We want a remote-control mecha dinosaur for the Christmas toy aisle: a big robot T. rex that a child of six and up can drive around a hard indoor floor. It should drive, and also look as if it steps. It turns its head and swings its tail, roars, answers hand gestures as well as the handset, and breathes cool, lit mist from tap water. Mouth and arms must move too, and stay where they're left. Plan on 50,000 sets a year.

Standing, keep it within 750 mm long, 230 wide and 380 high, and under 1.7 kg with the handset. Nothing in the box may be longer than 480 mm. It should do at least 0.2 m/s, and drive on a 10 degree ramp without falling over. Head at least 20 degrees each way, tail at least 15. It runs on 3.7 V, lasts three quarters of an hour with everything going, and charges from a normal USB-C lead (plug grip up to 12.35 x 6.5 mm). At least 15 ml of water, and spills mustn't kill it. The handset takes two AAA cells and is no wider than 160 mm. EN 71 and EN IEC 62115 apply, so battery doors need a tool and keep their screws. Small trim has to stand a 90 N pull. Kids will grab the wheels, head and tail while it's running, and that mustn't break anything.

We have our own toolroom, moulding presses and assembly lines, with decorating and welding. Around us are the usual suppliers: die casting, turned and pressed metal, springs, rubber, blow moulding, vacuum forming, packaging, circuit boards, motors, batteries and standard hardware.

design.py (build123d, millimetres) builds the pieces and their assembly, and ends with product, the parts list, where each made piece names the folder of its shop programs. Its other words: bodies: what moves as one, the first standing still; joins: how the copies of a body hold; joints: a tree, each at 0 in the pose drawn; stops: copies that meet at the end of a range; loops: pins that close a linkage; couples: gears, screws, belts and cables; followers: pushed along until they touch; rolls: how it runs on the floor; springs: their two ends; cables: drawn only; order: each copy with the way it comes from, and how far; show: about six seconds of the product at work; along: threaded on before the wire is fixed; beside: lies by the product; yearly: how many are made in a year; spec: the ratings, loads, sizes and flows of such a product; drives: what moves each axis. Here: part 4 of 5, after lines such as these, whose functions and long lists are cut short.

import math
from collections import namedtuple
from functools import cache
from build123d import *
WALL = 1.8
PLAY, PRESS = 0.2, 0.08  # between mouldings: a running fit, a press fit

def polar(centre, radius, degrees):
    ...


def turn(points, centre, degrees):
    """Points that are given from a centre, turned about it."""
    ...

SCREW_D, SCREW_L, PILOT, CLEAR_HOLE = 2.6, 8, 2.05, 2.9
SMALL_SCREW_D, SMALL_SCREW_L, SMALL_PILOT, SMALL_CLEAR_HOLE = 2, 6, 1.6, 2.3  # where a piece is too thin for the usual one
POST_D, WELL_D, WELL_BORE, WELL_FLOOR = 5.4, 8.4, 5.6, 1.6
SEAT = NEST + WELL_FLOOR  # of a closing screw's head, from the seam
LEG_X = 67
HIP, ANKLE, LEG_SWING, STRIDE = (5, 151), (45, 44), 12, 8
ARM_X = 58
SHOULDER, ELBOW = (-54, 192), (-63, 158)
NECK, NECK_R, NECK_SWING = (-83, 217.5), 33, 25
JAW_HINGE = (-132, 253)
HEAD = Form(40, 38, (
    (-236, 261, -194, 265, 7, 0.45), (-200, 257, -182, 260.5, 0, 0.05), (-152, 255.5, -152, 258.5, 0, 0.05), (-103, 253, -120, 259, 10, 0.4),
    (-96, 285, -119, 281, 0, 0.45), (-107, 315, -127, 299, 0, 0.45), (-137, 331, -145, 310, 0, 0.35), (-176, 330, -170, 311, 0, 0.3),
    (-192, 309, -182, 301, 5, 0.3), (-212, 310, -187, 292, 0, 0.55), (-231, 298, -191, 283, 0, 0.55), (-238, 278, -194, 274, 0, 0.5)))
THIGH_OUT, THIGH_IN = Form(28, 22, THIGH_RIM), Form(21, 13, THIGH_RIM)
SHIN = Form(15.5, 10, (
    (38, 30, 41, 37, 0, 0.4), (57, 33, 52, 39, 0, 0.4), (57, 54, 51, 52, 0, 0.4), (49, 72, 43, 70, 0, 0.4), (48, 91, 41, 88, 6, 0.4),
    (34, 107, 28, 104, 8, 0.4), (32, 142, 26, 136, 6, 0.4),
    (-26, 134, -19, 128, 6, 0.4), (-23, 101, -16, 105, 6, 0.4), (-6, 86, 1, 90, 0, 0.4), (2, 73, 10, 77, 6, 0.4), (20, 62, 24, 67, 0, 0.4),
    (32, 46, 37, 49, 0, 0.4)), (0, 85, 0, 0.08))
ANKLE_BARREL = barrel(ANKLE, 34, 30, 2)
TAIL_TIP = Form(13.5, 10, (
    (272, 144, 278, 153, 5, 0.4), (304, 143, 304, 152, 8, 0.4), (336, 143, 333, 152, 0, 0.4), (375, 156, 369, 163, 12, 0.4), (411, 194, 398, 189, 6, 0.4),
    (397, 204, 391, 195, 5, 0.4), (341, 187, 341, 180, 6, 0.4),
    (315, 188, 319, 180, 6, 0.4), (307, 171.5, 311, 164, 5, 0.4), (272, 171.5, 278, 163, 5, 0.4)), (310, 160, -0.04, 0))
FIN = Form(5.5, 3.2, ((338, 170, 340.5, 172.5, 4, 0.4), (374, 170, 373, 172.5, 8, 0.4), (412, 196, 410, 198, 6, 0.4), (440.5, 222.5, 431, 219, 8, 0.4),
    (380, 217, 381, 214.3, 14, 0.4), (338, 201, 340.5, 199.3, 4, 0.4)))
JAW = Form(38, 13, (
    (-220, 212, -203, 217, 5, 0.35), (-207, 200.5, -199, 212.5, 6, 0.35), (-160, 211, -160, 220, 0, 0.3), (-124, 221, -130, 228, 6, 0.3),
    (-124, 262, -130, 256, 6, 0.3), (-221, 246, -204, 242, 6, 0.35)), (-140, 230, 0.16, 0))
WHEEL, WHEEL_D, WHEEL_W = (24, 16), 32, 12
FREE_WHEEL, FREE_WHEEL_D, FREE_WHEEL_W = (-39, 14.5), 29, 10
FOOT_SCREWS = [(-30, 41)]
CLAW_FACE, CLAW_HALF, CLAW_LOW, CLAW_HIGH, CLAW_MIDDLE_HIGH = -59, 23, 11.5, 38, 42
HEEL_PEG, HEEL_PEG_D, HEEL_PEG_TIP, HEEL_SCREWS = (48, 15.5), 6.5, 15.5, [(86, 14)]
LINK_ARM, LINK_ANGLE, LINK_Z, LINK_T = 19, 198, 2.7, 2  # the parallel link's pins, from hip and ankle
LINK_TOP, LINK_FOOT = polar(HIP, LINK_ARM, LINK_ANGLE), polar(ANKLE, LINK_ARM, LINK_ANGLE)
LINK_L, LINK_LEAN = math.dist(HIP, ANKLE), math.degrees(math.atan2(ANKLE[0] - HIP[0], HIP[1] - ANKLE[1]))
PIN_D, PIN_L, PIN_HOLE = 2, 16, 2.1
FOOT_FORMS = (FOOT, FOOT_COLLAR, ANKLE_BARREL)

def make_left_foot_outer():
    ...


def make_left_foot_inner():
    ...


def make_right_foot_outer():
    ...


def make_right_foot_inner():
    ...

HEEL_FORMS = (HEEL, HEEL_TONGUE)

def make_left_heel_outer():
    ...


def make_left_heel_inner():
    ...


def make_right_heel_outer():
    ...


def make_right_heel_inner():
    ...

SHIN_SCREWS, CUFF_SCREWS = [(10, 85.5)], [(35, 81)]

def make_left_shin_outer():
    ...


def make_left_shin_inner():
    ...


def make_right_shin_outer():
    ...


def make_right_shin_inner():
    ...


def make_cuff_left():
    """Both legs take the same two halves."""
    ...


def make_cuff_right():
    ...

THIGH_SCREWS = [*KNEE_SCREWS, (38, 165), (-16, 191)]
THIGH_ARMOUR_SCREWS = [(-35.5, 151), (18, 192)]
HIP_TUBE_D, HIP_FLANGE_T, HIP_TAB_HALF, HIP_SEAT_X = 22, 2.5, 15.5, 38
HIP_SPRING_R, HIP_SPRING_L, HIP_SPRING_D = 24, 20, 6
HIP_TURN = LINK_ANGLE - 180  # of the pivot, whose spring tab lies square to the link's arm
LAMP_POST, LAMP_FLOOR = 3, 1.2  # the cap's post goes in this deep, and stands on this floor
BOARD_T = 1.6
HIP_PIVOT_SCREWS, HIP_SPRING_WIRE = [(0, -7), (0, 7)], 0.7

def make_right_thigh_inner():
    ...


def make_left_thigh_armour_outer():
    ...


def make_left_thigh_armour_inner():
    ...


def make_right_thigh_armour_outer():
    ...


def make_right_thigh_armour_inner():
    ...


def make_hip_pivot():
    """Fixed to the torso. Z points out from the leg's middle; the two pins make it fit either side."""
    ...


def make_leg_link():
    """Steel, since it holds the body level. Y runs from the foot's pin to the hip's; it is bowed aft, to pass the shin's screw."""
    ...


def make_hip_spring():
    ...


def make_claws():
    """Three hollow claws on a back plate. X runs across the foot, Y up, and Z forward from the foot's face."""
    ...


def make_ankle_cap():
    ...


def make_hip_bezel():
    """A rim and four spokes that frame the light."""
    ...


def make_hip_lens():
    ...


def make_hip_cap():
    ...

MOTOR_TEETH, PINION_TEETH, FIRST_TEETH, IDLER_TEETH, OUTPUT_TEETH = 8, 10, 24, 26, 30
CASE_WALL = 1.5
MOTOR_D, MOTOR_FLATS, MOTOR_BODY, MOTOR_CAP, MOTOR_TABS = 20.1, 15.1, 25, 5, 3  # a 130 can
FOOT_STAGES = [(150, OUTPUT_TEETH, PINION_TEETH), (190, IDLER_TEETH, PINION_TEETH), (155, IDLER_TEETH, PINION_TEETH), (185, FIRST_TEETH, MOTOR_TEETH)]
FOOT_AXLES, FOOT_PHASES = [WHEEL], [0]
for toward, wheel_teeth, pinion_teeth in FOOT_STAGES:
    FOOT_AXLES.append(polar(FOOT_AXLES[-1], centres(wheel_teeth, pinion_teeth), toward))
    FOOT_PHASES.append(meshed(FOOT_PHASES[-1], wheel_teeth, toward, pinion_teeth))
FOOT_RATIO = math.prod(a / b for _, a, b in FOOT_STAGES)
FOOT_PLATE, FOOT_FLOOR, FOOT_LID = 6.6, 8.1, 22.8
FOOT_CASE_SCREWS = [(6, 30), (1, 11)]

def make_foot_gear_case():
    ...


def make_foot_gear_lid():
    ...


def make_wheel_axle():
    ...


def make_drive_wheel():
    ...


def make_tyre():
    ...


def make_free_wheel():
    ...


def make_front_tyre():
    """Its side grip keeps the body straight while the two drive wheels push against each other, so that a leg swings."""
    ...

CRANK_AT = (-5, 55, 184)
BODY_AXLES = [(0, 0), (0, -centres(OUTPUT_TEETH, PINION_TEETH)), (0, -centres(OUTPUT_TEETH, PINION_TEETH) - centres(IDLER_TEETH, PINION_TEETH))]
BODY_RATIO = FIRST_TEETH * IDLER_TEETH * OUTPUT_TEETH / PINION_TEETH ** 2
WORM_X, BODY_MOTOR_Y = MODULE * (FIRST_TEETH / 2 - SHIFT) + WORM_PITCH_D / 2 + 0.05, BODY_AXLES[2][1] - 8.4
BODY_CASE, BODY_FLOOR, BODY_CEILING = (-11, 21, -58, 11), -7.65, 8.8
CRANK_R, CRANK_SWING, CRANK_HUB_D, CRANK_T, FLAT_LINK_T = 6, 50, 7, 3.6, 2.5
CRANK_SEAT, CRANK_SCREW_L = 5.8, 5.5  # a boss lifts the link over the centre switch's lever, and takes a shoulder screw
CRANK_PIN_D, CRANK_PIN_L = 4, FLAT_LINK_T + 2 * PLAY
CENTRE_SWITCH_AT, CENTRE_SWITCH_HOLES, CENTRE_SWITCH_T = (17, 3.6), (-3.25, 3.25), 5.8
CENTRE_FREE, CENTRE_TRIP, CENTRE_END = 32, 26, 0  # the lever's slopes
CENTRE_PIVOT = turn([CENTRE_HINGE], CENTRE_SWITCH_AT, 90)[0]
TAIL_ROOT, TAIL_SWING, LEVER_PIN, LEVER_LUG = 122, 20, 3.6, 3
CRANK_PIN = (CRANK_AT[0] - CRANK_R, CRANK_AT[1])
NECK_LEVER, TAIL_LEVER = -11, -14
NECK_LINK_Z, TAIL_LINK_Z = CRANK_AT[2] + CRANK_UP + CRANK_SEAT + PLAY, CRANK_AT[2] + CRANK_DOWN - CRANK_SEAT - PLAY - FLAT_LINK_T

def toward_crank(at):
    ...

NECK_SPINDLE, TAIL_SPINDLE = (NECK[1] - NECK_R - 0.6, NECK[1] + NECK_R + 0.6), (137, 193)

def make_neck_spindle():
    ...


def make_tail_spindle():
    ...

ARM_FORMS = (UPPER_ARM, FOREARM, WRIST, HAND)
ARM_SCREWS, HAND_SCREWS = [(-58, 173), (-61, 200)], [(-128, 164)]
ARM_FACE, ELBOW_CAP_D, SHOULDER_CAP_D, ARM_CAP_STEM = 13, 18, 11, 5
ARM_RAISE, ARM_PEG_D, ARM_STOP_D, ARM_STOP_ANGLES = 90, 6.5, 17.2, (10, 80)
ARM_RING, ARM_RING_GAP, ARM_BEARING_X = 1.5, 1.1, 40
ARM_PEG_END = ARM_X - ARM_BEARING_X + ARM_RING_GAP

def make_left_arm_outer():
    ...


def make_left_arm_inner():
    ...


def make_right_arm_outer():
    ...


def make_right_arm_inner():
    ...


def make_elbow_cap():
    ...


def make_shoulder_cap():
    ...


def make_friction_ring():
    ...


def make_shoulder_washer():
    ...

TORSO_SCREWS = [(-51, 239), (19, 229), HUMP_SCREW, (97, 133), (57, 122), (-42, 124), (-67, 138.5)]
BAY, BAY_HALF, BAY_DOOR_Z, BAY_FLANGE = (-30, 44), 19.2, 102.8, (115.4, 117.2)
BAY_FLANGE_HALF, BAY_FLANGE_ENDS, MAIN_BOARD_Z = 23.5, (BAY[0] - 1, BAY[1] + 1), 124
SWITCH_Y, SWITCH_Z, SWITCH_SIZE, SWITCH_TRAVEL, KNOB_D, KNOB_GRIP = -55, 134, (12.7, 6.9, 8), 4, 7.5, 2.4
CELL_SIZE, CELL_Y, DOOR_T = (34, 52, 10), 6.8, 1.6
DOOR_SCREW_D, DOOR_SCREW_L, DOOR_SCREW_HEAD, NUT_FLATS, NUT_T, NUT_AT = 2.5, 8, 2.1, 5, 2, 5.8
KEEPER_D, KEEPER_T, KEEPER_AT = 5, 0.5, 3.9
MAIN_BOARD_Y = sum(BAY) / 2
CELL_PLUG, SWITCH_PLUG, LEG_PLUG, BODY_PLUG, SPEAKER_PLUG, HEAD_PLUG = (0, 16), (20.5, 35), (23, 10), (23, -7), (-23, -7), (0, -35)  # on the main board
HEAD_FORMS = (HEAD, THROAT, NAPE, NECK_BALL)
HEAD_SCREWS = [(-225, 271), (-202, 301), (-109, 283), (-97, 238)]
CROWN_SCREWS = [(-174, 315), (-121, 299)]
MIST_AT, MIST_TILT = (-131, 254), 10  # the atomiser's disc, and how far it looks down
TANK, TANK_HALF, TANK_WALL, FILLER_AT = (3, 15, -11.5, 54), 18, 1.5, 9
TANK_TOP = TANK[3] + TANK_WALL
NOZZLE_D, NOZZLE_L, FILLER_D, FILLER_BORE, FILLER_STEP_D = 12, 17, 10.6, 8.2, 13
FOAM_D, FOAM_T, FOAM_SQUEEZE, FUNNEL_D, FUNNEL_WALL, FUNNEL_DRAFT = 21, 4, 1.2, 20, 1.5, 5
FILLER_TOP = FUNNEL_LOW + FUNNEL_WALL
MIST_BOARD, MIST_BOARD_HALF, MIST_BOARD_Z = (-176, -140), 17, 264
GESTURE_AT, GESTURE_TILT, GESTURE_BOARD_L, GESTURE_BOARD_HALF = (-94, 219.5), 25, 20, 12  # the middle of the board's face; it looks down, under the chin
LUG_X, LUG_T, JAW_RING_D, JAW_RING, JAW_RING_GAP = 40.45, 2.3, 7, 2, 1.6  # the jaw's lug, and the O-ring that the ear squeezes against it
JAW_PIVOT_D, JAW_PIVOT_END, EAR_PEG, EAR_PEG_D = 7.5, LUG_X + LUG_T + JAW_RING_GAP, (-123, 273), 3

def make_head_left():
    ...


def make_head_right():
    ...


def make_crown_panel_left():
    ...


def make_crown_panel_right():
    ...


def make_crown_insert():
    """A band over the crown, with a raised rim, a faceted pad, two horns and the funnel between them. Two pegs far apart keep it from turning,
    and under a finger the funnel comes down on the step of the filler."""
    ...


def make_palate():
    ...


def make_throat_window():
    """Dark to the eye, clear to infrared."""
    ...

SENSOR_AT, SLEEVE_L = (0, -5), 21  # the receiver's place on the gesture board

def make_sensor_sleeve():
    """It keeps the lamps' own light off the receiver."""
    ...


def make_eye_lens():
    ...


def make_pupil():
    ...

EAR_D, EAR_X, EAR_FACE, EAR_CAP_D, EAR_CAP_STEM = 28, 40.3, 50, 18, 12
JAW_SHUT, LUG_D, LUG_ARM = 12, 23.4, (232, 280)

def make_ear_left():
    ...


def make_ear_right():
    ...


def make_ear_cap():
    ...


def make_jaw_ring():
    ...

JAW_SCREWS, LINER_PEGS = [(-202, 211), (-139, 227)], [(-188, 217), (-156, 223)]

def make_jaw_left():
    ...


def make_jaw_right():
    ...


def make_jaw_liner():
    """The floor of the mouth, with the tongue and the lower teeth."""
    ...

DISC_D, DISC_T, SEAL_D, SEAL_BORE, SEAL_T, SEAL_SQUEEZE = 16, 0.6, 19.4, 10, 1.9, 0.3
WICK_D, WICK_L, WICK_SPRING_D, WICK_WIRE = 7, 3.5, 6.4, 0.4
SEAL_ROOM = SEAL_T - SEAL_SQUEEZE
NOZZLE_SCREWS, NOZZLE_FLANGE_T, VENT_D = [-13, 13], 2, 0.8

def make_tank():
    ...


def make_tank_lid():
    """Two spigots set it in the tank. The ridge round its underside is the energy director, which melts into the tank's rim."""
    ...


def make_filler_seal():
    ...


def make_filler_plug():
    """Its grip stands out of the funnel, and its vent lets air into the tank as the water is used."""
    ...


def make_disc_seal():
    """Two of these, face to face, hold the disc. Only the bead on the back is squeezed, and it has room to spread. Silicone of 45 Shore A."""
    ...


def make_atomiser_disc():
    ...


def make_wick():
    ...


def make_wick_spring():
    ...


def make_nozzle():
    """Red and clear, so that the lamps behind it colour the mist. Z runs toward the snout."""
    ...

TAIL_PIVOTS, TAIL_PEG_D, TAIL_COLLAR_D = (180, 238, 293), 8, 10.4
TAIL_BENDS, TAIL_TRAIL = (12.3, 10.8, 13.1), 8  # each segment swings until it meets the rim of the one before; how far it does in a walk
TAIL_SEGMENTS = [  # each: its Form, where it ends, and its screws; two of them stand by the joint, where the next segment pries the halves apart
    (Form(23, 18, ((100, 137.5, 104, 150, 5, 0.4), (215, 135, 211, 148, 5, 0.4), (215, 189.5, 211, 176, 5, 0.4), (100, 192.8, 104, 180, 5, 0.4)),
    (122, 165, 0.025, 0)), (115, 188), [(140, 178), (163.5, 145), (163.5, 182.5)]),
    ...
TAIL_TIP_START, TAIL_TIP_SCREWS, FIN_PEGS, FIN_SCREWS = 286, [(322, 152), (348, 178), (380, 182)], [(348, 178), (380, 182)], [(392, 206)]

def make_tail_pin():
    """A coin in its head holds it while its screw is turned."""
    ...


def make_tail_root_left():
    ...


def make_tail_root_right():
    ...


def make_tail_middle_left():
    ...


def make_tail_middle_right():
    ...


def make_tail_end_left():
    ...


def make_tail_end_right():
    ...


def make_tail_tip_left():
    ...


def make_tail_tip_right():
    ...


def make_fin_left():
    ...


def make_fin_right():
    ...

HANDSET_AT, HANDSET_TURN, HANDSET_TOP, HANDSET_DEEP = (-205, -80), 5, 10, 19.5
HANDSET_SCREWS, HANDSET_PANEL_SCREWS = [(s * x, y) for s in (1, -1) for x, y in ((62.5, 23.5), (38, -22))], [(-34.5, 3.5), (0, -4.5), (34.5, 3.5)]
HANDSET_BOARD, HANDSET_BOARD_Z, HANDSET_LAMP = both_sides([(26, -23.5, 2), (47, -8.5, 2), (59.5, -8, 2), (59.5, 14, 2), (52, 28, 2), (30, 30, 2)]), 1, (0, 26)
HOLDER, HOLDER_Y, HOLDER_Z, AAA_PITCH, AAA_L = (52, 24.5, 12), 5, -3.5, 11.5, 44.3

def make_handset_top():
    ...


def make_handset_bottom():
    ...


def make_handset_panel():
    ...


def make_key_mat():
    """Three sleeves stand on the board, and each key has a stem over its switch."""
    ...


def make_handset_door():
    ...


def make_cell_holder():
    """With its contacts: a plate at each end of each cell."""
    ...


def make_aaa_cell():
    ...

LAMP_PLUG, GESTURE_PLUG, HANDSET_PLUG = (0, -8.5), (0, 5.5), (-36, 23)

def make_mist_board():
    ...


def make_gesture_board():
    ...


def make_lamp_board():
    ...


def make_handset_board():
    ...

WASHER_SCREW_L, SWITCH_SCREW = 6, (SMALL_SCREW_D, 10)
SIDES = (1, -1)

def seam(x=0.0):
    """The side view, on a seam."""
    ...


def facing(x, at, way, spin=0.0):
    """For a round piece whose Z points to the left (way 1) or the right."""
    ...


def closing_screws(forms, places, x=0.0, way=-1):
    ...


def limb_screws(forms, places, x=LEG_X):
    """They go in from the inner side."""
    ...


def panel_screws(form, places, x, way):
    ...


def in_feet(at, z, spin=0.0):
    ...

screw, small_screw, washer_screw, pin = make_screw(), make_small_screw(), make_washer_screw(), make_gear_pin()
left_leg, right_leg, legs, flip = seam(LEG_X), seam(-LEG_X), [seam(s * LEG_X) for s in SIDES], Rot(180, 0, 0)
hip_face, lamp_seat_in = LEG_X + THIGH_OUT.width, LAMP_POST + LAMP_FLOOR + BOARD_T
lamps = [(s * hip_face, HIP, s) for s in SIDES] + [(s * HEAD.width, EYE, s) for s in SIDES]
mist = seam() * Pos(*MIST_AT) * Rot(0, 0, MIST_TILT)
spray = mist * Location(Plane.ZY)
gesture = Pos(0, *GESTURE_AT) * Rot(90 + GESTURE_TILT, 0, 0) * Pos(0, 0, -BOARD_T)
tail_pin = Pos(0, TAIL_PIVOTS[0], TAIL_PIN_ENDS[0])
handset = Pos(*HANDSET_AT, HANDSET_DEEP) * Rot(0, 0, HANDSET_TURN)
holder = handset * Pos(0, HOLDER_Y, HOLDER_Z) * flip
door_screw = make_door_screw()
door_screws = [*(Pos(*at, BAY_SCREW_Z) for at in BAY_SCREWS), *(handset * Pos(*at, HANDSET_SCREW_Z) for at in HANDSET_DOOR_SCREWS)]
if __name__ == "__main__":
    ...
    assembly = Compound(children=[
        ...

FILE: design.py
        right_leg * make_right_thigh_inner(),  # Right thigh inner-1
        *[place * screw for place in limb_screws((THIGH_OUT,), THIGH_SCREWS)],  # Thigh screw
        left_leg * make_left_thigh_armour_outer(),  # Left thigh armour outer-1
        left_leg * make_left_thigh_armour_inner(),  # Left thigh armour inner-1
        right_leg * make_right_thigh_armour_outer(),  # Right thigh armour outer-1
        right_leg * make_right_thigh_armour_inner(),  # Right thigh armour inner-1
        *[place * screw for s in SIDES for place in panel_screws(THIGH_OUT, THIGH_ARMOUR_SCREWS, s * LEG_X, s)],  # Outer armour screw
        *[place * screw for s in SIDES for place in panel_screws(THIGH_IN, THIGH_ARMOUR_SCREWS, s * LEG_X, -s)],  # Inner armour screw
        *[facing(*lamp) * part for part in [make_hip_bezel()] for lamp in lamps[:2]],  # Hip bezel
        *[facing(*lamp) * part for part in [make_hip_lens()] for lamp in lamps[:2]],  # Hip lens
        *[facing(*lamp) * part for part in [make_hip_cap()] for lamp in lamps[:2]],  # Hip cap
        *[facing(*lamp) * Pos(0, 0, -lamp_seat_in) * part for part in [make_lamp_board()] for lamp in lamps],  # Lamp board
        *[facing(*lamp) * Pos(0, 0, -lamp_seat_in) * flip * screw for lamp in lamps],  # Lamp screw
        *[facing(s * LEG_X, HIP, s, HIP_TURN) * part for part in [make_hip_pivot()] for s in SIDES],  # Hip pivot
        *[facing(s * (HIP_SEAT_X - WALL), at, -s) * screw for s in SIDES for at in turn(HIP_PIVOT_SCREWS, HIP, HIP_TURN)],  # Pivot screw
        *[facing(s * LEG_X, HIP, 1, HIP_TURN) * Pos(-HIP_SPRING_L / 2, HIP_SPRING_R) * Rot(0, 90, 0) * part for part in [make_hip_spring()] for s in SIDES],  # Hip spring
        *[seam(s * (LEG_X + LINK_Z + LINK_T / 2) - LINK_T / 2) * Pos(*LINK_FOOT) * Rot(0, 0, LINK_LEAN) * part for part in [make_leg_link()] for s in SIDES],  # Leg link
        *[facing(s * (LEG_X + LINK_Z + LINK_T + PLAY), LINK_TOP, s) * washer_screw for s in SIDES],  # Link screw
        *[place * pin for place in in_feet(LINK_FOOT, -PIN_L / 2)],  # Link pin
        left_leg * make_left_shin_outer(),  # Left shin outer-1
        left_leg * make_left_shin_inner(),  # Left shin inner-1
        right_leg * make_right_shin_outer(),  # Right shin outer-1
        right_leg * make_right_shin_inner(),  # Right shin inner-1
        *[place * screw for place in limb_screws((SHIN,), SHIN_SCREWS)],  # Shin screw
        *[leg * make_cuff_left() for leg in legs],  # Cuff left
        *[leg * part for part in [make_cuff_right()] for leg in legs],  # Cuff right
        *[place * screw for s in SIDES for way in SIDES for place in panel_screws(SHIN, CUFF_SCREWS, s * LEG_X, way)],  # Cuff screw

        left_leg * make_left_foot_outer(),  # Left foot outer-1
        left_leg * make_left_foot_inner(),  # Left foot inner-1
        right_leg * make_right_foot_outer(),  # Right foot outer-1
        right_leg * make_right_foot_inner(),  # Right foot inner-1
        *[place * screw for s in SIDES for place in (*closing_screws(FOOT_FORMS, FOOT_SCREWS, s * LEG_X, -s), facing(s * (LEG_X - SEAT), ANKLE, -s), facing(s * (LEG_X - FREE_WHEEL_W / 2 - 0.5 - SEAT), FREE_WHEEL, -s))],  # Foot screw
        left_leg * make_left_heel_outer(),  # Left heel outer-1
        left_leg * make_left_heel_inner(),  # Left heel inner-1
        right_leg * make_right_heel_outer(),  # Right heel outer-1
        right_leg * make_right_heel_inner(),  # Right heel inner-1
        *[place * screw for place in limb_screws(HEEL_FORMS, HEEL_SCREWS)],  # Heel screw
        *[Pos(s * LEG_X, CLAW_FACE) * Location(Plane.XZ) * part for part in [make_claws()] for s in SIDES],  # Claws
        *[facing(s * LEG_X + way * ANKLE_BARREL.width, ANKLE, way) * part for part in [make_ankle_cap()] for s in SIDES for way in SIDES],  # Ankle cap
        *[leg * part for part in [make_foot_gear_case()] for leg in legs],  # Foot gear case
        *[leg * part for part in [make_foot_gear_lid()] for leg in legs],  # Foot gear lid
        *[facing(s * LEG_X + FOOT_PLATE, at, -1) * screw for s in SIDES for at in FOOT_CASE_SCREWS],  # Foot case screw
        *[place * part for part in [make_wheel_axle()] for place in in_feet(WHEEL, 0)],  # Wheel axle
        *[place * part for part in [make_drive_wheel()] for place in in_feet(WHEEL, 0)],  # Drive wheel
        *[place * part for part in [make_tyre()] for place in in_feet(WHEEL, 0)],  # Tyre
        *[place * part for part in [make_free_wheel()] for place in in_feet(FREE_WHEEL, 0)],  # Free wheel
        *[place * part for part in [make_front_tyre()] for place in in_feet(FREE_WHEEL, 0)],  # Front tyre

        seam(ARM_X) * make_left_arm_outer(),  # Left arm outer-1
        seam(ARM_X) * make_left_arm_inner(),  # Left arm inner-1
        seam(-ARM_X) * make_right_arm_outer(),  # Right arm outer-1
        seam(-ARM_X) * make_right_arm_inner(),  # Right arm inner-1
        *[place * screw for place in limb_screws(ARM_FORMS, ARM_SCREWS, ARM_X)],  # Arm screw
        *[place * small_screw for place in limb_screws(ARM_FORMS, HAND_SCREWS, ARM_X)],  # Hand screw
        *[facing(s * (ARM_X + ARM_FACE), ELBOW, s, 35) * part for part in [make_elbow_cap()] for s in SIDES],  # Elbow cap
        *[facing(s * (ARM_X + ARM_FACE), SHOULDER, s, 35) * part for part in [make_shoulder_cap()] for s in SIDES],  # Shoulder cap
        *[facing(s * (ARM_BEARING_X - ARM_RING_GAP / 2), SHOULDER, s) * part for part in [make_friction_ring()] for s in SIDES],  # Friction ring
        *[facing(s * (ARM_X - ARM_PEG_END), SHOULDER, -s) * part for part in [make_shoulder_washer()] for s in SIDES],  # Shoulder washer
        *[facing(s * (ARM_X - ARM_PEG_END - 0.8), SHOULDER, -s) * screw for s in SIDES],  # Shoulder screw

        seam() * make_head_left(),  # Head left-1
        seam() * make_head_right(),  # Head right-1
        *[place * screw for place in closing_screws(HEAD_FORMS, HEAD_SCREWS)],  # Head screw
        Pos(0, NECK[0]) * Location(Plane.XZ) * make_neck_spindle(),  # Neck spindle-1
        seam() * make_crown_panel_left(),  # Crown panel left-1
        seam() * make_crown_panel_right(),  # Crown panel right-1
        *[place * screw for s in SIDES for place in panel_screws(HEAD, CROWN_SCREWS, 0, s)],  # Crown screw
        seam() * make_crown_insert(),  # Crown insert-1
        seam() * make_palate(),  # Palate-1
        seam() * make_throat_window(),  # Throat window-1
        *[facing(*lamp) * part for part in [make_eye_lens()] for lamp in lamps[2:]],  # Eye lens
        *[facing(*lamp) * part for part in [make_pupil()] for lamp in lamps[2:]],  # Pupil
        seam() * make_ear_left(),  # Ear left-1
        seam() * make_ear_right(),  # Ear right-1
        *[facing(s * (JAW_PIVOT_END + WELL_FLOOR), JAW_HINGE, s) * screw for s in SIDES],  # Ear screw
        *[facing(s * EAR_FACE, JAW_HINGE, s) * part for part in [make_ear_cap()] for s in SIDES],  # Ear cap
        *[facing(s * (JAW_PIVOT_END - JAW_RING_GAP / 2), JAW_HINGE, s) * part for part in [make_jaw_ring()] for s in SIDES],  # Jaw ring
        seam() * make_jaw_left(),  # Jaw left-1
        seam() * make_jaw_right(),  # Jaw right-1
        seam() * make_jaw_liner(),  # Jaw liner-1
        *[place * screw for place in closing_screws((JAW,), JAW_SCREWS)],  # Jaw screw
        mist * make_tank(),  # Tank-1
        mist * make_tank_lid(),  # Tank lid-1
        mist * Location(Plane.ZX) * Pos(0, FILLER_AT, TANK_TOP) * make_filler_seal(),  # Filler seal-1
        mist * Location(Plane.ZX) * Pos(0, FILLER_AT, FILLER_TOP) * make_filler_plug(),  # Filler plug-1
        *[spray * place * part for part in [make_disc_seal()] for place in (Rot(0, 180, 0), Location())],  # Disc seal
        spray * make_atomiser_disc(),  # Atomiser disc-1
        spray * flip * Pos(0, 0, DISC_T / 2) * make_wick(),  # Wick-1
        spray * flip * Pos(0, 0, DISC_T / 2 + WICK_L) * make_wick_spring(),  # Wick spring-1
        spray * make_nozzle(),  # Nozzle-1
        *[spray * Pos(x, 0, SEAL_ROOM + NOZZLE_FLANGE_T) * small_screw for x in NOZZLE_SCREWS],  # Nozzle screw
        Pos(0, sum(MIST_BOARD) / 2, MIST_BOARD_Z) * make_mist_board(),  # Mist board-1
        gesture * make_gesture_board(),  # Gesture board-1
        gesture * Pos(*SENSOR_AT, BOARD_T) * make_sensor_sleeve(),  # Sensor sleeve-1

        Pos(0, TAIL_ROOT) * Location(Plane.XZ) * make_tail_spindle(),  # Tail spindle-1
        seam() * make_tail_root_left(),  # Tail root left-1
        seam() * make_tail_root_right(),  # Tail root right-1
        tail_pin * make_tail_pin(),  # Tail pin-1
        tail_pin * flip * washer_screw,  # Tail pin screw-1
        seam() * make_tail_middle_left(),  # Tail middle left-1
        seam() * make_tail_middle_right(),  # Tail middle right-1
        seam() * make_tail_end_left(),  # Tail end left-1
        seam() * make_tail_end_right(),  # Tail end right-1
        *[place * screw for form, _, places in TAIL_SEGMENTS for place in closing_screws((form,), places)],  # Tail screw
        seam() * make_tail_tip_left(),  # Tail tip left-1
        seam() * make_tail_tip_right(),  # Tail tip right-1
        *[place * screw for place in closing_screws((TAIL_TIP,), TAIL_TIP_SCREWS)],  # Tail tip screw
        seam() * make_fin_left(),  # Fin left-1
        seam() * make_fin_right(),  # Fin right-1
        *[place * small_screw for place in closing_screws((FIN,), FIN_SCREWS)],  # Fin screw

        handset * make_handset_bottom(),  # Handset bottom-1
        handset * make_handset_top(),  # Handset top-1
        *[handset * Pos(*at, -SEAT) * flip * screw for at in HANDSET_SCREWS],  # Handset screw
        handset * make_handset_panel(),  # Handset panel-1
        handset * make_key_mat(),  # Key mat-1
        handset * Pos(0, 0, HANDSET_BOARD_Z) * make_handset_board(),  # Handset board-1
        *[handset * Pos(*at, HANDSET_BOARD_Z) * flip * screw for at in HANDSET_PANEL_SCREWS],  # Handset board screw
        holder * make_cell_holder(),  # Cell holder-1
        *[holder * Pos(-s * AAA_L / 2, s * AAA_PITCH / 2, HOLDER[2] / 2 + 0.7) * Rot(0, 90 * s, 0) * part for part in [make_aaa_cell()] for s in SIDES],  # Handset cell
        handset * make_handset_door(),  # Handset door-1
        *[place * flip * door_screw for place in door_screws[2:]],  # Handset door screw
    ])


X, Y, Z = [1, 0, 0], [0, 1, 0], [0, 0, 1]
HANDS = [(0, 1, "left", "Left"), (1, -1, "right", "Right")]
WHITE, YELLOW, BLACK, NATURAL = "white plastic", "#f9ab10 plastic", "black plastic", "#e8e4d8 plastic"
MOTOR = "small brushed DC motor 130, 3.7 V, 13000 rpm, knurled shaft"
DETECTOR = "long-stroke detector switch with lever, sliding contact and solder tags, 13 x 7, 0.1 A, closes after 1.1 mm of 6 mm"
MOTOR_TORQUE, MOTOR_SPEED, MESH_YIELD, WORM_YIELD = 0.0007, 9000 * 6, 0.93, 0.5  # N m and degrees a second, under load
CLUTCH_SLIP = 0.06


def copies(name, count, first=1):
    return [f"{name}-{n}" for n in range(first, first + count)]


def of(k, name, each=1):
    """The copies on one side."""
    return copies(name, each, 1 + k * each)


def one(*names):
    return [f"{name}-1" for name in names]


def halves(*names):
    return [f"{name} {hand}" for name in names for hand in ("left", "right")]


def limbs(*names):
    return [f"{hand} {name} {side}" for name in names for hand in ("Left", "Right") for side in ("outer", "inner")]


def made(material, finish, *names, **more):
    return {name: {"folder": name.lower().replace(" ", "_"), "material": material, "finish": finish, **more} for name in names}


def bought(what, *names, **more):
    return {name: {"bought": what, **more} for name in names}


def hinge(name, on, moves, at, axis, **more):
    return {"name": name, "type": "hinge", "on": on, "moves": moves, "at": list(at), "axis": axis, **more}


def put(names, way, travel=40):
    return {"put": names, "from": list(way), "travel": travel}


def group(name, first, *steps):
    return {"group": name, "steps": [{"put": first}, *steps]}


def across(s):
    return [s, 0, 0]


def in_body(at, z=0.0):
    return [CRANK_AT[0] + at[0], CRANK_AT[1] + at[1], CRANK_AT[2] + z]


DOWN = [0, 0, -1]
SPRAY, TANK_UP, SENSOR_WAY = ([0, *polar((0, 0), 1, a)] for a in (180 + MIST_TILT, 90 + MIST_TILT, 180 + GESTURE_TILT))
pieces = {
    **made("ABS", WHITE, *halves("Torso", "Head", "Jaw", "Cuff", "Tail root", "Tail middle", "Tail end", "Tail tip"), *limbs("thigh", "heel", "arm"),
    "Chest plate", "Back cover", "Battery bay", "Battery door",
           "Palate", "Jaw liner", "Ear cap", "Tank", "Tank lid", "Handset top", "Handset bottom", "Handset door"),
    **made("ABS", YELLOW, *halves("Chest armour", "Crown panel", "Ear", "Fin"), *limbs("thigh armour", "foot"), "Hip cap", "Elbow cap", "Shoulder cap",
    "Handset panel"),
    **made("ABS", BLACK, *limbs("shin"), "Claws", "Ankle cap", "Hip bezel", "Pupil", "Crown insert", "Switch knob"),
    **made("PC", "translucent #1a7fe0 plastic", "Hip lens", "Eye lens"), **made("PC", "translucent #d8281c plastic", "Nozzle"),
    **made("PC", BLACK, "Throat window"),
    **made("acetal (POM)", NATURAL, "First gear", "Idler gear", "Output gear", "Motor pinion", "Crank", "Hip pivot", "Drive wheel", "Free wheel",
    "Neck spindle", "Tail spindle", "Tail pin",
           "Foot gear case", "Foot gear lid", "Body gear case", "Body gear lid"),
    **made("PA6", NATURAL, "Worm", "Clutch dog", "Neck link", "Tail link"),
    **made("rubber NR", "black rubber", "Tyre", "Front tyre"), **made("silicone", "white rubber", "Disc seal", "Key mat"),
    **made("silicone", "#f9ab10 rubber", "Filler plug"),
    **made("cold-heading steel C10C", "steel", "Wheel axle", "Crank shaft"), **made("steel DC01", "zinc steel", "Leg link"),
    **made("spring steel", "steel", "Hip spring", "Clutch spring"), **made("stainless steel 304", "steel", "Wick spring"),
    **made("FR4", "green", "Main board", "Mist board", "Gesture board", "Lamp board", "Handset board"),
    **bought(f"TAPPING {SCREW_D}x{SCREW_L}", *(f"{name} screw" for name in (
        "Torso", "Chest", "Board", "Body case", "Thigh", "Outer armour", "Inner armour", "Lamp", "Pivot", "Shin", "Cuff", "Foot", "Heel", "Foot case",
        "Arm", "Shoulder",
        "Head", "Crown", "Ear", "Jaw", "Tail", "Tail tip", "Handset", "Handset board"))),
    **bought(f"ISO7045 M{DOOR_SCREW_D}x{DOOR_SCREW_L}", "Door screw", "Handset door screw"), **bought(f"ISO4032 M{DOOR_SCREW_D}", "Door nut"),
    **bought(f"nylon retaining washer for M{DOOR_SCREW_D}, {KEEPER_D} x {KEEPER_T}", "Retaining washer", material="nylon", finish=NATURAL, grams=0.01,
             threads=[{"male": False, "d": DOOR_SCREW_D, "pitch": 0.45, "from": [0, 0, 0], "to": [0, 0, KEEPER_T]}]),
    **bought(f"washer-head shoulder tapping screw {SCREW_D} x {CRANK_SCREW_L}, shoulder {CRANK_PIN_D} x {CRANK_PIN_L:.1f}", "Crank screw", material="steel",
             finish="zinc steel", grams=0.8,
             threads=[{"male": True, "d": SCREW_D, "pitch": -1.17, "from": [0, 0, -CRANK_PIN_L], "to": [0, 0, -CRANK_PIN_L - CRANK_SCREW_L]}]),
    **bought(f"TAPPING {SMALL_SCREW_D}x{SMALL_SCREW_L}", "Hand screw", "Fin screw", "Nozzle screw"),
    **bought("TAPPING {}x{}".format(*SWITCH_SCREW), "Switch screw"),
    **bought(f"washer-head tapping screw {SCREW_D} x {WASHER_SCREW_L}", "Speaker screw", "Link screw", "Tail pin screw", material="steel",
    finish="zinc steel", grams=0.5,
             threads=[{"male": True, "d": SCREW_D, "pitch": -1.17, "from": [0, 0, 0], "to": [0, 0, -WASHER_SCREW_L]}]),
    **bought(f"ISO2338 {PIN_D}x{PIN_L}", "Foot gear pin", "Body gear pin", "Link pin"),
    **bought(f"ORING {ARM_PEG_D}x{ARM_RING}", "Friction ring"), **bought(f"ORING {JAW_RING_D}x{JAW_RING}", "Jaw ring"),
    **bought("large or penny washer ISO7093 M3.5, 11 x 0.8, zinc steel", "Shoulder washer", material="steel", finish="zinc steel", grams=0.5),
    **bought(MOTOR, "Motor", material="steel", finish="zinc steel", grams=16.6), **bought(MOTOR, "Motor shaft", material="steel", finish="steel", grams=0.27),
    **bought("lithium polymer pouch cell 103450, 3.7 V, 2000 mAh, 4 A, with protection board and thermistor, leads with a 3-way XH plug", "Cell",
    material="foil pouch, lithium polymer", finish="silver foil", grams=36),
    **bought("slide switch SPDT 3 A with solder tags, 12.7 x 6.9, 4 mm travel", "Power switch", material="zinc steel", finish="zinc steel", grams=1.54),
    **bought("slide switch SPDT 3 A with solder tags, 12.7 x 6.9, 4 mm travel", "Power switch lever", material="pom", finish=BLACK, grams=0.3),
    **bought(DETECTOR, "Centre switch", material="pbt", finish=BLACK, grams=0.5), **bought(DETECTOR, "Centre switch lever", material="pom", finish=NATURAL, grams=0.1),
    **bought(f"closed-cell EPDM foam washer {FILLER_STEP_D} x {FOAM_D} x {FOAM_T}", "Filler seal", material="foam", finish="black rubber", grams=0.1),
    **bought("black PVC sleeving 8.5 x 0.5, cut to length", "Sensor sleeve", material="PVC", finish=BLACK, grams=0.4),
    **bought("Mylar loudspeaker 8 ohm 0.5 W, 36 mm", "Speaker", material="zinc steel", finish="zinc steel", grams=9),
    **bought("piezo mesh atomiser disc 16, 110 kHz, 1.5 W", "Atomiser disc", material="stainless steel", finish="steel", grams=0.5),
    **bought("cotton wick, 7 mm", "Wick", material="felt", finish="white", grams=0.1),
    **bought("battery holder 2 x AAA, 52 x 24.5 x 12, leads, 3 V", "Cell holder", material="black plastic", finish=BLACK, grams=5.7),
    **bought("CELL AAA", "Handset cell")}


bodies = {
    "torso": [],
    "power slider": one("Power switch lever", "Switch knob"),
    "crank": [*one("Crank shaft"), *copies("Crank", 2), *copies("Crank screw", 2), "Output gear-3", "Clutch dog-3", "Clutch spring-3"],
    "body idler": ["Idler gear-5"], "worm wheel": ["First gear-3"], "worm": ["Worm-1", "Motor shaft-3"], "switch lever": one("Centre switch lever"),
    "neck link": one("Neck link"), "tail link": one("Tail link"),
    "head": [*one(*halves("Head", "Crown panel", "Ear"), "Neck spindle", "Crown insert", "Palate", "Throat window", "Tank", "Tank lid", "Filler seal", "Filler plug",
    "Atomiser disc", "Wick", "Wick spring", "Nozzle", "Mist board", "Gesture board", "Sensor sleeve"),
             *copies("Head screw", len(HEAD_SCREWS)), *copies("Crown screw", 4), *copies("Lamp board", 2, 3), *copies("Lamp screw", 2, 3),
             *(c for name in ("Eye lens", "Pupil", "Jaw ring", "Ear screw", "Ear cap", "Disc seal", "Nozzle screw") for c in copies(name, 2))],
    "jaw": [*one(*halves("Jaw"), "Jaw liner"), *copies("Jaw screw", len(JAW_SCREWS))],
    "tail root": [*one(*halves("Tail root"), "Tail spindle", "Tail pin", "Tail pin screw"), *of(0, "Tail screw", 3)],
    "tail middle": [*one(*halves("Tail middle")), *of(1, "Tail screw", 3)],
    "tail end": [*one(*halves("Tail end")), *of(2, "Tail screw", 3)],
    "tail tip": [*one(*halves("Tail tip", "Fin"), "Fin screw"), *copies("Tail tip screw", len(TAIL_TIP_SCREWS))]}
TAIL_BODIES = ["tail root", "tail middle", "tail end", "tail tip"]
joints = [
    {"name": "power", "type": "slide", "on": "torso", "moves": "power slider", "at": [0, SWITCH_Y, SWITCH_Z - SWITCH_SIZE[2]], "axis": X,
    "range": [0, SWITCH_TRAVEL], "holds_by": one("Power switch lever", "Power switch")},
    hinge("crank", "torso", "crank", CRANK_AT, Z, range=[-CRANK_SWING, CRANK_SWING]),
    hinge("body idler", "torso", "body idler", in_body(BODY_AXLES[1]), Z),
    hinge("worm wheel", "torso", "worm wheel", in_body(BODY_AXLES[2]), Z),
    hinge("worm", "torso", "worm", in_body((WORM_X, BODY_MOTOR_Y)), Y),
    hinge("switch lever", "torso", "switch lever", in_body(CENTRE_PIVOT, BODY_CEILING + CASE_WALL + CENTRE_SWITCH_T / 2), Z,
    range=[CENTRE_TRIP - CENTRE_FREE, CENTRE_TRIP - CENTRE_END]),
    hinge("neck link", "crank", "neck link", (*CRANK_PIN, NECK_LINK_Z), Z),
    hinge("tail link", "crank", "tail link", (*CRANK_PIN, TAIL_LINK_Z), Z),
    # The crank swings the head by 24.7 degrees and the tail by 19; the head meets its collar at 26, and the tail its stop at 20.5
    hinge("neck", "torso", "head", (0, *NECK), Z, range=[-NECK_SWING, NECK_SWING]),
    hinge("jaw", "head", "jaw", (0, *JAW_HINGE), across(-1), range=[0, JAW_SHUT], holds_by=one("Jaw ring", "Jaw left")),
    hinge("tail", "torso", "tail root", (0, TAIL_ROOT, sum(TAIL_SPINDLE) / 2), Z, range=[-TAIL_SWING, TAIL_SWING]),
    *(hinge(moves, on, moves, (0, y, 160), Z, range=[-bend, bend]) for on, moves, y, bend in zip(TAIL_BODIES, TAIL_BODIES[1:], TAIL_PIVOTS, TAIL_BENDS))]
loops = [{"between": ["neck link", "head"], "at": [NECK_LEVER, NECK[0], NECK_LINK_Z], "axis": Z},
    {"between": ["tail link", "tail root"], "at": [TAIL_LEVER, TAIL_ROOT, TAIL_LINK_Z], "axis": Z}]
couples = [
    {"follows": "body idler", "drive": "crank", "ratio": -OUTPUT_TEETH / PINION_TEETH, "between": ["Idler gear-5", "Output gear-3"]},
    {"follows": "worm wheel", "drive": "body idler", "ratio": -IDLER_TEETH / PINION_TEETH, "between": ["First gear-3", "Idler gear-5"]},
    {"follows": "worm", "drive": "worm wheel", "ratio": -FIRST_TEETH, "between": ["Worm-1", "First gear-3"]}]
stops = [{"joint": "jaw", "at": at, "between": one("Jaw left", "Ear left")} for at in (0, JAW_SHUT)]
stops += [{"joint": "crank", "at": s * CRANK_SWING, "between": one("Crank", "Body gear lid")} for s in SIDES]
stops += [{"joint": "power", "at": at, "between": one("Power switch lever", "Power switch")} for at in (0, SWITCH_TRAVEL)]
stops += [{"joint": moves, "at": s * bend, "between": one(*(f"{body.capitalize()} {hand}" for body in (moves, on)))}
          for on, moves, bend in zip(TAIL_BODIES, TAIL_BODIES[1:], TAIL_BENDS) for s, hand in ((1, "right"), (-1, "left"))]
springs = []
drives = [{"joint": "crank", "by": ["Motor-3", "Motor shaft-3"], "rated": round(MOTOR_TORQUE * BODY_RATIO * WORM_YIELD * MESH_YIELD ** 2, 3),
    "peak": CLUTCH_SLIP, "speed": round(MOTOR_SPEED / BODY_RATIO)}]
# The tank's lid is welded by ultrasound; "glue" is solvent cement on the ABS caps
joins = [["Switch knob-1", "Power switch lever-1", "press"], ["Worm-1", "Motor shaft-3", "press"], ["Tank lid-1", "Tank-1", "weld"],
    ["Filler plug-1", "Tank lid-1", "press"], ["Sensor sleeve-1", "Gesture board-1", "glue"],
         *([name, "Crank shaft-1", "press"] for name in ("Crank-1", "Crank-2", "Clutch dog-3")),
         *([nut, seat, "press"] for k, seat in enumerate(one("Battery bay", "Handset bottom")) for nut in of(k, "Door nut", 2))]
order = []


def clutch(name, shaft, k, way):
    return group(name, [shaft], *(put(of(k, piece), way) for piece in ("Clutch spring", "Output gear", "Clutch dog")))

for k, s, hand, Hand in HANDS:
    x, out, inward = s * LEG_X, across(s), across(-s)
    outer, inner = (lambda name: f"{Hand} {name} outer-1"), (lambda name: f"{Hand} {name} inner-1")
    outer_cuff, inner_cuff = (of(k, f"Cuff {side}") for side in ("left", "right")[::s])
    outer_cuff_screw, inner_cuff_screw = of(k, "Cuff screw", 2)[::s]
    outer_cap, inner_cap = of(k, "Ankle cap", 2)[::s]
    leg, foot_, arm_, tie, wheel_ = (f"{hand} {name}" for name in ("leg", "foot", "arm", "link", "wheel"))
    train = [(wheel_, f"Output gear-{k + 1}"), (f"{hand} third gear", f"Idler gear-{k + 3}"), (f"{hand} second gear", f"Idler gear-{k + 1}"),
        (f"{hand} first gear", f"First gear-{k + 1}"), (f"{hand} rotor", f"Motor pinion-{k + 1}")]
    bodies[leg] = [*(half(name) for half in (outer, inner) for name in ("thigh", "thigh armour", "shin")), *outer_cuff, *inner_cuff,
        *of(k, "Thigh screw", len(THIGH_SCREWS)),
                   *(c for name in ("Outer armour screw", "Inner armour screw", "Cuff screw") for c in of(k, name, 2)),
                   *(c for name in ("Hip bezel", "Hip lens", "Hip cap", "Lamp board", "Lamp screw", "Shin screw") for c in of(k, name))]
    bodies[foot_] = [*(half(name) for half in (outer, inner) for name in ("foot", "heel")), *of(k, "Foot screw", 3), *of(k, "Foot gear pin", 3),
        *of(k, "Ankle cap", 2), *of(k, "Foot case screw", 2),
                     *(c for name in ("Heel screw", "Claws", "Foot gear case", "Foot gear lid", "Motor", "Link pin") for c in of(k, name))]
    bodies[arm_] = [outer("arm"), inner("arm"), *of(k, "Arm screw", 2),
        *(c for name in ("Hand screw", "Elbow cap", "Shoulder cap", "Friction ring", "Shoulder washer", "Shoulder screw") for c in of(k, name))]
    bodies.update({tie: of(k, "Leg link"), f"{hand} free wheel": [*of(k, "Free wheel"), *of(k, "Front tyre")], **{body: [gear] for body, gear in train}})
    bodies[wheel_] += [c for name in ("Wheel axle", "Drive wheel", "Tyre", "Clutch dog", "Clutch spring") for c in of(k, name)]
    bodies[f"{hand} rotor"] += of(k, "Motor shaft")
    swing = [-LEG_SWING, LEG_SWING]
    # The feet step in turn. One wheel drives ahead while the other holds back, and the front tyres keep the body straight, so the held leg swings aft:
    # 8 degrees take 1.4 N of the wheel's rated 2, since the weight nearly balances the spring. Then the spring brings the leg home.
    joints += [
        hinge(f"{hand} hip", "torso", leg, (x, *HIP), X, range=swing),
        hinge(f"{hand} ankle", leg, foot_, (x, *ANKLE), X, range=swing), hinge(tie, "torso", tie, (x, *LINK_TOP), X),
        hinge(f"{hand} shoulder", "torso", arm_, (s * ARM_X, *SHOULDER), across(-1), range=[0, ARM_RAISE],
        holds_by=[*of(k, "Friction ring"), f"Torso {hand}-1"]),
        hinge(f"{hand} free wheel", foot_, f"{hand} free wheel", (x, *FREE_WHEEL), X),
        *(hinge(body, foot_, body, (x, *at), X) for (body, _), at in zip(train, FOOT_AXLES))]
    loops += [{"between": [tie, foot_], "at": [x, *LINK_FOOT], "axis": X}]
    couples += [{"follows": b, "drive": a, "ratio": -big / small, "between": [pinion, gear]}
        for (a, gear), (b, pinion), (_, big, small) in zip(train, train[1:], FOOT_STAGES)]
    stops += [{"joint": f"{hand} hip", "at": at, "between": [inner("thigh"), *of(k, "Hip pivot")]} for at in swing]
    stops += [{"joint": f"{hand} shoulder", "at": at, "between": [inner("arm"), f"Torso {hand}-1"]} for at in (0, ARM_RAISE)]
    hip_ends = turn([(way * HIP_SPRING_L / 2, HIP_SPRING_R) for way in SIDES], HIP, HIP_TURN)
    springs += [{"copy": f"Hip spring-{k + 1}", "from": ["torso", [x, *hip_ends[1]]], "to": [leg, [x, *hip_ends[0]]], "window": True}]
    drives += [{"joint": wheel_, "by": [*of(k, "Motor"), *of(k, "Motor shaft")], "rated": round(MOTOR_TORQUE * FOOT_RATIO * MESH_YIELD ** 4, 3),
        "peak": CLUTCH_SLIP, "speed": round(MOTOR_SPEED / FOOT_RATIO)}]
    joins += [[*of(k, a), *of(k, b), "press"] for a,
        b in (("Motor pinion", "Motor shaft"), ("Clutch dog", "Wheel axle"), ("Drive wheel", "Wheel axle"), ("Tyre", "Drive wheel"),
              ("Front tyre", "Free wheel"))]
    joins += [[*of(k, "Motor"), *of(k, "Foot gear case"), "snap"], [outer_cap, outer("foot"), "glue"], [inner_cap, inner("foot"), "glue"],
        [*of(k, "Ear cap"), f"Ear {hand}-1", "glue"]]
    joins += [[*of(k, cap), outer("arm"), "glue"] for cap in ("Elbow cap", "Shoulder cap")]
    order += [
        clutch(f"{hand} axle", f"Wheel axle-{k + 1}", k, X),
        group(f"{hand} gearbox", of(k, "Foot gear case"), put([*of(k, "Motor"), *of(k, "Motor shaft")], across(-1)), put(of(k, "Motor pinion"), X),
        put(of(k, "Foot gear pin", 3), X),
              *(put([gear], X) for _, gear in train[3:0:-1]), put([f"@{hand} axle"], X), put(of(k, "Foot gear lid"), X),
              put(of(k, "Foot case screw", 2), across(-1)),
              put(of(k, "Drive wheel"), across(-1)), put(of(k, "Tyre"), across(-1))),
        group(f"{hand} front wheel", of(k, "Free wheel"), put(of(k, "Front tyre"), X)),
        group(f"{hand} heel", [outer("heel")], put([inner("heel")], inward), put(of(k, "Heel screw"), inward)),
        group(f"{hand} inner shin", [inner("shin")], put([inner("foot")], inward), put(inner_cuff, inward), put([inner_cuff_screw], out)),
        group(f"{hand} outer thigh", [outer("thigh")], put([outer("thigh armour")], out), put(of(k, "Outer armour screw", 2), inward),
        *(put(of(k, name), out) for name in ("Hip bezel", "Hip lens", "Hip cap")),
              put(of(k, "Lamp board"), inward), put(of(k, "Lamp screw"), inward)),
        group(f"{hand} inner thigh", [inner("thigh")], put([inner("thigh armour")], inward), put(of(k, "Inner armour screw", 2), out)),
        group(f"whole {leg}", [outer("shin")], put([outer("foot")], out), put(outer_cuff, out), put([outer_cuff_screw], inward),
        put([f"@{hand} gearbox"], inward, 70), put(of(k, "Claws"), inward, 70),
              put([f"@{hand} front wheel"], inward), put([f"@{hand} heel"], inward, 70), put(of(k, "Link pin"), inward), put(of(k, "Leg link"), inward),
              put([f"@{hand} inner shin"], inward, 70),
              put([*of(k, "Shin screw"), *of(k, "Foot screw", 3)], inward), put([outer_cap], out), put([inner_cap], inward), put(of(k, "Hip pivot"), inward),
              put(of(k, "Link screw"), out),
              put([f"@{hand} inner thigh"], inward, 70), put(of(k, "Hip spring"), out), put([f"@{hand} outer thigh"], out, 70),
              put(of(k, "Thigh screw", len(THIGH_SCREWS)), inward, 60)),
        group(f"whole {arm_}", [outer("arm")], put([*of(k, "Elbow cap"), *of(k, "Shoulder cap")], out), put([inner("arm")], inward),
        put([*of(k, "Arm screw", 2), *of(k, "Hand screw")], inward)),
        group(f"{hand} side", [f"Torso {hand}-1"], put([f"Chest armour {hand}-1"], out, 70), put(of(k, "Chest screw", 2), inward, 60),
        put([f"@whole {arm_}"], out),
              *(put(of(k, name), inward, 60) for name in ("Friction ring", "Shoulder washer", "Shoulder screw")), put([f"@whole {leg}"], out),
              put(of(k, "Pivot screw", 2), inward, 60), *([put(one("Speaker"), X, 70), put(copies("Speaker screw", 2), X, 70)] if k else [])),
        group(f"{hand} skull", [f"Head {hand}-1"], put([f"Crown panel {hand}-1"], out), put(of(k, "Crown screw", 2), inward, 60), put(of(k, "Eye lens"), out),
        put(of(k, "Pupil"), out),
              put(of(k + 2, "Lamp board"), inward, 60), put(of(k + 2, "Lamp screw"), inward, 60))]


def hooked(name, at):
    """A link goes onto its lever's pin square to its working line, and is then turned under the lug."""
    return {**put(one(name), Z, 12), "turn": {"at": [*at, 0], "axis": Z, "angle": math.copysign(180, toward_crank(at)) - toward_crank(at)}}


def segment(name, inside, screws):
    """Its halves close on the pegs of what they carry."""
    return [put(one(f"{name} right"), across(-1)), *inside, put(one(f"{name} left"), X), put(screws, across(-1), 60)]


order += [
    group("mist unit", one("Tank"), put(one("Tank lid"), TANK_UP),
    *(put([c], SPRAY) for c in ("Wick spring-1", "Wick-1", "Disc seal-1", "Atomiser disc-1", "Disc seal-2", "Nozzle-1")),
    put(copies("Nozzle screw", 2), SPRAY)),
    group("crown", ["@mist unit"], put(one("Filler seal"), TANK_UP), put(one("Crown insert"), TANK_UP)),
    group("neck lever", one("Neck spindle"), hooked("Neck link", (NECK_LEVER, NECK[0]))),
    group("gesture sensor", one("Gesture board"), put(one("Sensor sleeve"), SENSOR_WAY)),
    group("whole head", ["@right skull"], put(["@crown"], X, 70), put(["@gesture sensor", "Throat window-1"], X, 70),
    *(put([name], X, 70) for name in ("Mist board-1", "Palate-1", "@neck lever")),
          put(["@left skull"], X, 80), put(copies("Head screw", len(HEAD_SCREWS)), across(-1), 70), put(one("Filler plug"), TANK_UP),
          *segment("Jaw", [put(one("Jaw liner"), X, 90)], copies("Jaw screw", len(JAW_SCREWS))),
          *(put(names, across(s)) for k, s, hand, _ in HANDS for names in (of(k, "Jaw ring"), one(f"Ear {hand}"), of(k, "Ear screw"), of(k, "Ear cap")))),
    group("tail lever", one("Tail spindle"), hooked("Tail link", (TAIL_LEVER, TAIL_ROOT))),
    group("whole tail", one("Fin right"), put(one("Fin left"), X), put(one("Fin screw"), across(-1)),
    *segment("Tail tip", [], copies("Tail tip screw", len(TAIL_TIP_SCREWS))),
          *segment("Tail end", [], of(2, "Tail screw", 3)), *segment("Tail middle", [], of(1, "Tail screw", 3))),
    group("tail stump", ["@tail lever"], *segment("Tail root", [], of(0, "Tail screw", 3))),
    clutch("crank axle", "Crank shaft-1", 2, Z),
    group("worm drive", ["Motor-3", "Motor shaft-3"], put(one("Worm"), Y)),
    group("body gearbox", one("Body gear case"), put(copies("Body gear pin", 2), Z), put(["@worm drive"], Z), put(["First gear-3"], Z),
    put(["Idler gear-5"], Z), put(["@crank axle"], Z), put(one("Body gear lid"), Z),
          put(copies("Body case screw", 2), Z), put(["Crank-1"], Z), put(["Crank-2"], DOWN), put(one("Centre switch", "Centre switch lever"), Z),
          put(copies("Switch screw", 2), Z)),
    group("bay", one("Battery bay"), put(of(0, "Door nut", 2), Z), put(one("Main board"), Z), put(copies("Board screw", 4), Z)),
    *(group(f"whole {door.lower()}", one(door), put(copies(screws, 2), DOWN), put(of(k, "Retaining washer", 2), Z))
      for k, (door, screws) in enumerate((("Battery door", "Door screw"), ("Handset door", "Handset door screw")))),
    group("switch", one("Power switch", "Power switch lever"), put(one("Switch knob"), DOWN)),
    group("handset face", one("Handset top"), put(one("Handset panel"), Z), put(one("Key mat"), DOWN), put(one("Handset board"), DOWN),
    put(copies("Handset board screw", len(HANDSET_PANEL_SCREWS)), DOWN)),
    # The holder's lead goes through its hole, and is plugged in while the handset's halves lie side by side
    group("handset back", one("Handset bottom"), put(of(1, "Door nut", 2), Z), put(one("Cell holder"), DOWN)),
    group("handset", ["@handset face"], put(["@handset back"], DOWN), put(copies("Handset screw", 4), DOWN), put(copies("Handset cell", 2), DOWN),
          put(["@whole handset door"], DOWN)),
    # The left side lies in a nest, open side up. Gearbox, tail and head go in one by one, and only then are their links screwed to the cranks.
    # The leads of the right side are long enough to be plugged in while it stands 70 away
    {"put": ["@left side"]}, *(put([name], across(-1), 110) for name in ("@bay", "@switch", "@body gearbox", "@tail stump", "@whole head")),
    put(["Crank screw-1"], Z), put(["Crank screw-2"], DOWN), *(put([name], across(-1), 110) for name in ("Chest plate-1", "Back cover-1", "@right side")),
    put(copies("Torso screw", len(TORSO_SCREWS)), across(-1), 130), put(one("Cell"), DOWN), put(["@whole battery door"], DOWN),
    put(["@whole tail"], Y), put(one("Tail pin"), Z, 70), put(one("Tail pin screw"), DOWN), put(["@handset"], Z)]


def run(body, *points):
    return [(body, Vector(p)) for p in points]


def headings(way):
    steps = [(b - a).normalized() for (_, a), (_, b) in zip(way, way[1:])]
    return [steps[0], steps[0], *((a + b).normalized() for a, b in zip(steps[1:-2], steps[2:-1])), steps[-1], steps[-1]]


def cable(d, colour, way, ahead_):
    return {"d": d, "finish": f"{colour} plastic", "through": [[body, list(p), list(h)] for (body, p), h in zip(way, ahead_)]}


def bundle(d, way):
    """Several cores in a sleeve. A cable's first and last stretch are straight."""
    return [cable(d, "black", way, headings(way))]


def twin(d, first, last, way):
    """A red and a black wire side by side; first and last lead from the ends of their way to a terminal."""
    aside, offsets = Vector(first), []
    for h in headings(way)[2:-2]:
        aside = (aside - h * aside.dot(h)).normalized() * (0.55 * d)
        offsets.append(aside)
    offsets = [Vector(first)] * 2 + offsets + [Vector(last) * math.copysign(1, aside.dot(Vector(last)))] * 2
    return [cable(d, colour, [(body, p + off * s) for (body, p), off in zip(way, offsets)], headings(way)) for colour, s in (("red", 1), ("black", -1))]


def out_of(plug, side=1, along=0):
    """The straight way up through a plug of the main board."""
    return [(side * plug[0], MAIN_BOARD_Y + plug[1] + along, MAIN_BOARD_Z + BOARD_T + z) for z in (0, PLUG_H)]


def in_head(plug, side=1):
    return [(side * plug[0], sum(MIST_BOARD) / 2 + plug[1], MIST_BOARD_Z + BOARD_T + z) for z in (0, PLUG_H)]


def to_lamp(at, face, side):
    back = face - LAMP_POST - LAMP_FLOOR - BOARD_T
    return [(side * (back - x), at[0], at[1] + LAMP_PLUG[1]) for x in (PLUG_H, 0)]


def in_handset(*points):
    return [(*turn([p[:2]], HANDSET_AT, HANDSET_TURN)[0], HANDSET_DEEP + p[2]) for p in points]


def in_gesture(up, out):
    return (0, *turn([(-out, up)], GESTURE_AT, GESTURE_TILT)[0])


# Supply and cables
# Cell rail: the protected cell, 3.7 V and 4 A at most, through plug J1, a 3 A resettable fuse and the power switch on J2, which cuts all but the charger.
# All running together takes 2.5 A: motors 1.4, head 0.8, sound 0.15, hip lamps 0.09, logic 0.06. All three motors starting make that 3.4 A.
# Charging: 5 V from the USB-C socket J8 in the belly. U7 gives 0.6 A between 0 and 45 C by the cell's thermistor; meanwhile the motors stay off.
# 3 V rail: a regulator on the main board, 60 mA, for controller, sound memory and radio.
# Foot motors: the two bridges of U2 (2 A each from 1.65 V, limited to 0.83 A), plugs J3 and J4, two wires each through hip and shin.
# The hips' lamps share these plugs and are switched by Q1.
# Body motor: a bridge of U3 (limited to 0.67 A) and plug J5, which also brings the centre switch to an input. Speaker: amplifier U4 and plug J6.
# Head: seven cores from J7 through the neck and past the tank's side to the mist board, which drives the disc (0.65 A) and feeds eyes and gesture board.
# Handset: two AAA cells, 3 V and 60 mA at most.
# Plugs that carry different things differ in ways or series: the body gearbox has five ways and the disc three, each with one left empty.
CELL_WIRE, POWER_WIRE, SIGNAL_WIRE = 1.4, 1.1, 0.8  # 22, 26 and 30 AWG
PLUG_H, XH_PITCH = 6, 2.5  # JST PH plugs; JST XH for cell and switch
CELL_END, CELL_Z, CELL_PLUG_Y, CELL_PLUG_Z = CELL_Y - CELL_SIZE[1] / 2, BAY_DOOR_Z + DOOR_T + CELL_SIZE[2] / 2, MAIN_BOARD_Y + CELL_PLUG[1], MAIN_BOARD_Z - 3.4
CELL_BEND = (CELL_PLUG_Z - CELL_Z) / 2
BODY_TABS = in_body((WORM_X, BODY_MOTOR_Y - MOTOR_BODY - MOTOR_TABS))
CENTRE_TAGS = in_body((CENTRE_SWITCH_AT[0] + 5, CENTRE_SWITCH_AT[1]), BODY_CEILING + CASE_WALL + CENTRE_SWITCH_T / 2)
# Each eye's lead lies in a loop in the snout, so that it is plugged in while the head's halves stand 80 apart
EYE_LOOP = [(11, -180, 280), (12, -200, 280), (15, -208, 285.5), (18, -200, 291), (19, -178, 290), (21, -163, 281)]


def cell_lead(d, colour, x, pin):
    bend = [(x, *polar((CELL_END - 0.6, CELL_Z + CELL_BEND), CELL_BEND, a)) for a in (270, 180, 90)]
    way = run("torso", (x, CELL_END, CELL_Z), *bend, *((CELL_PLUG[0] + pin * XH_PITCH, CELL_PLUG_Y - y, CELL_PLUG_Z) for y in (14, 0)))
    return cable(d, colour, way, [Vector(0, -1, 0)] * 2 + [Vector(Z)] + [Vector(Y)] * 3)
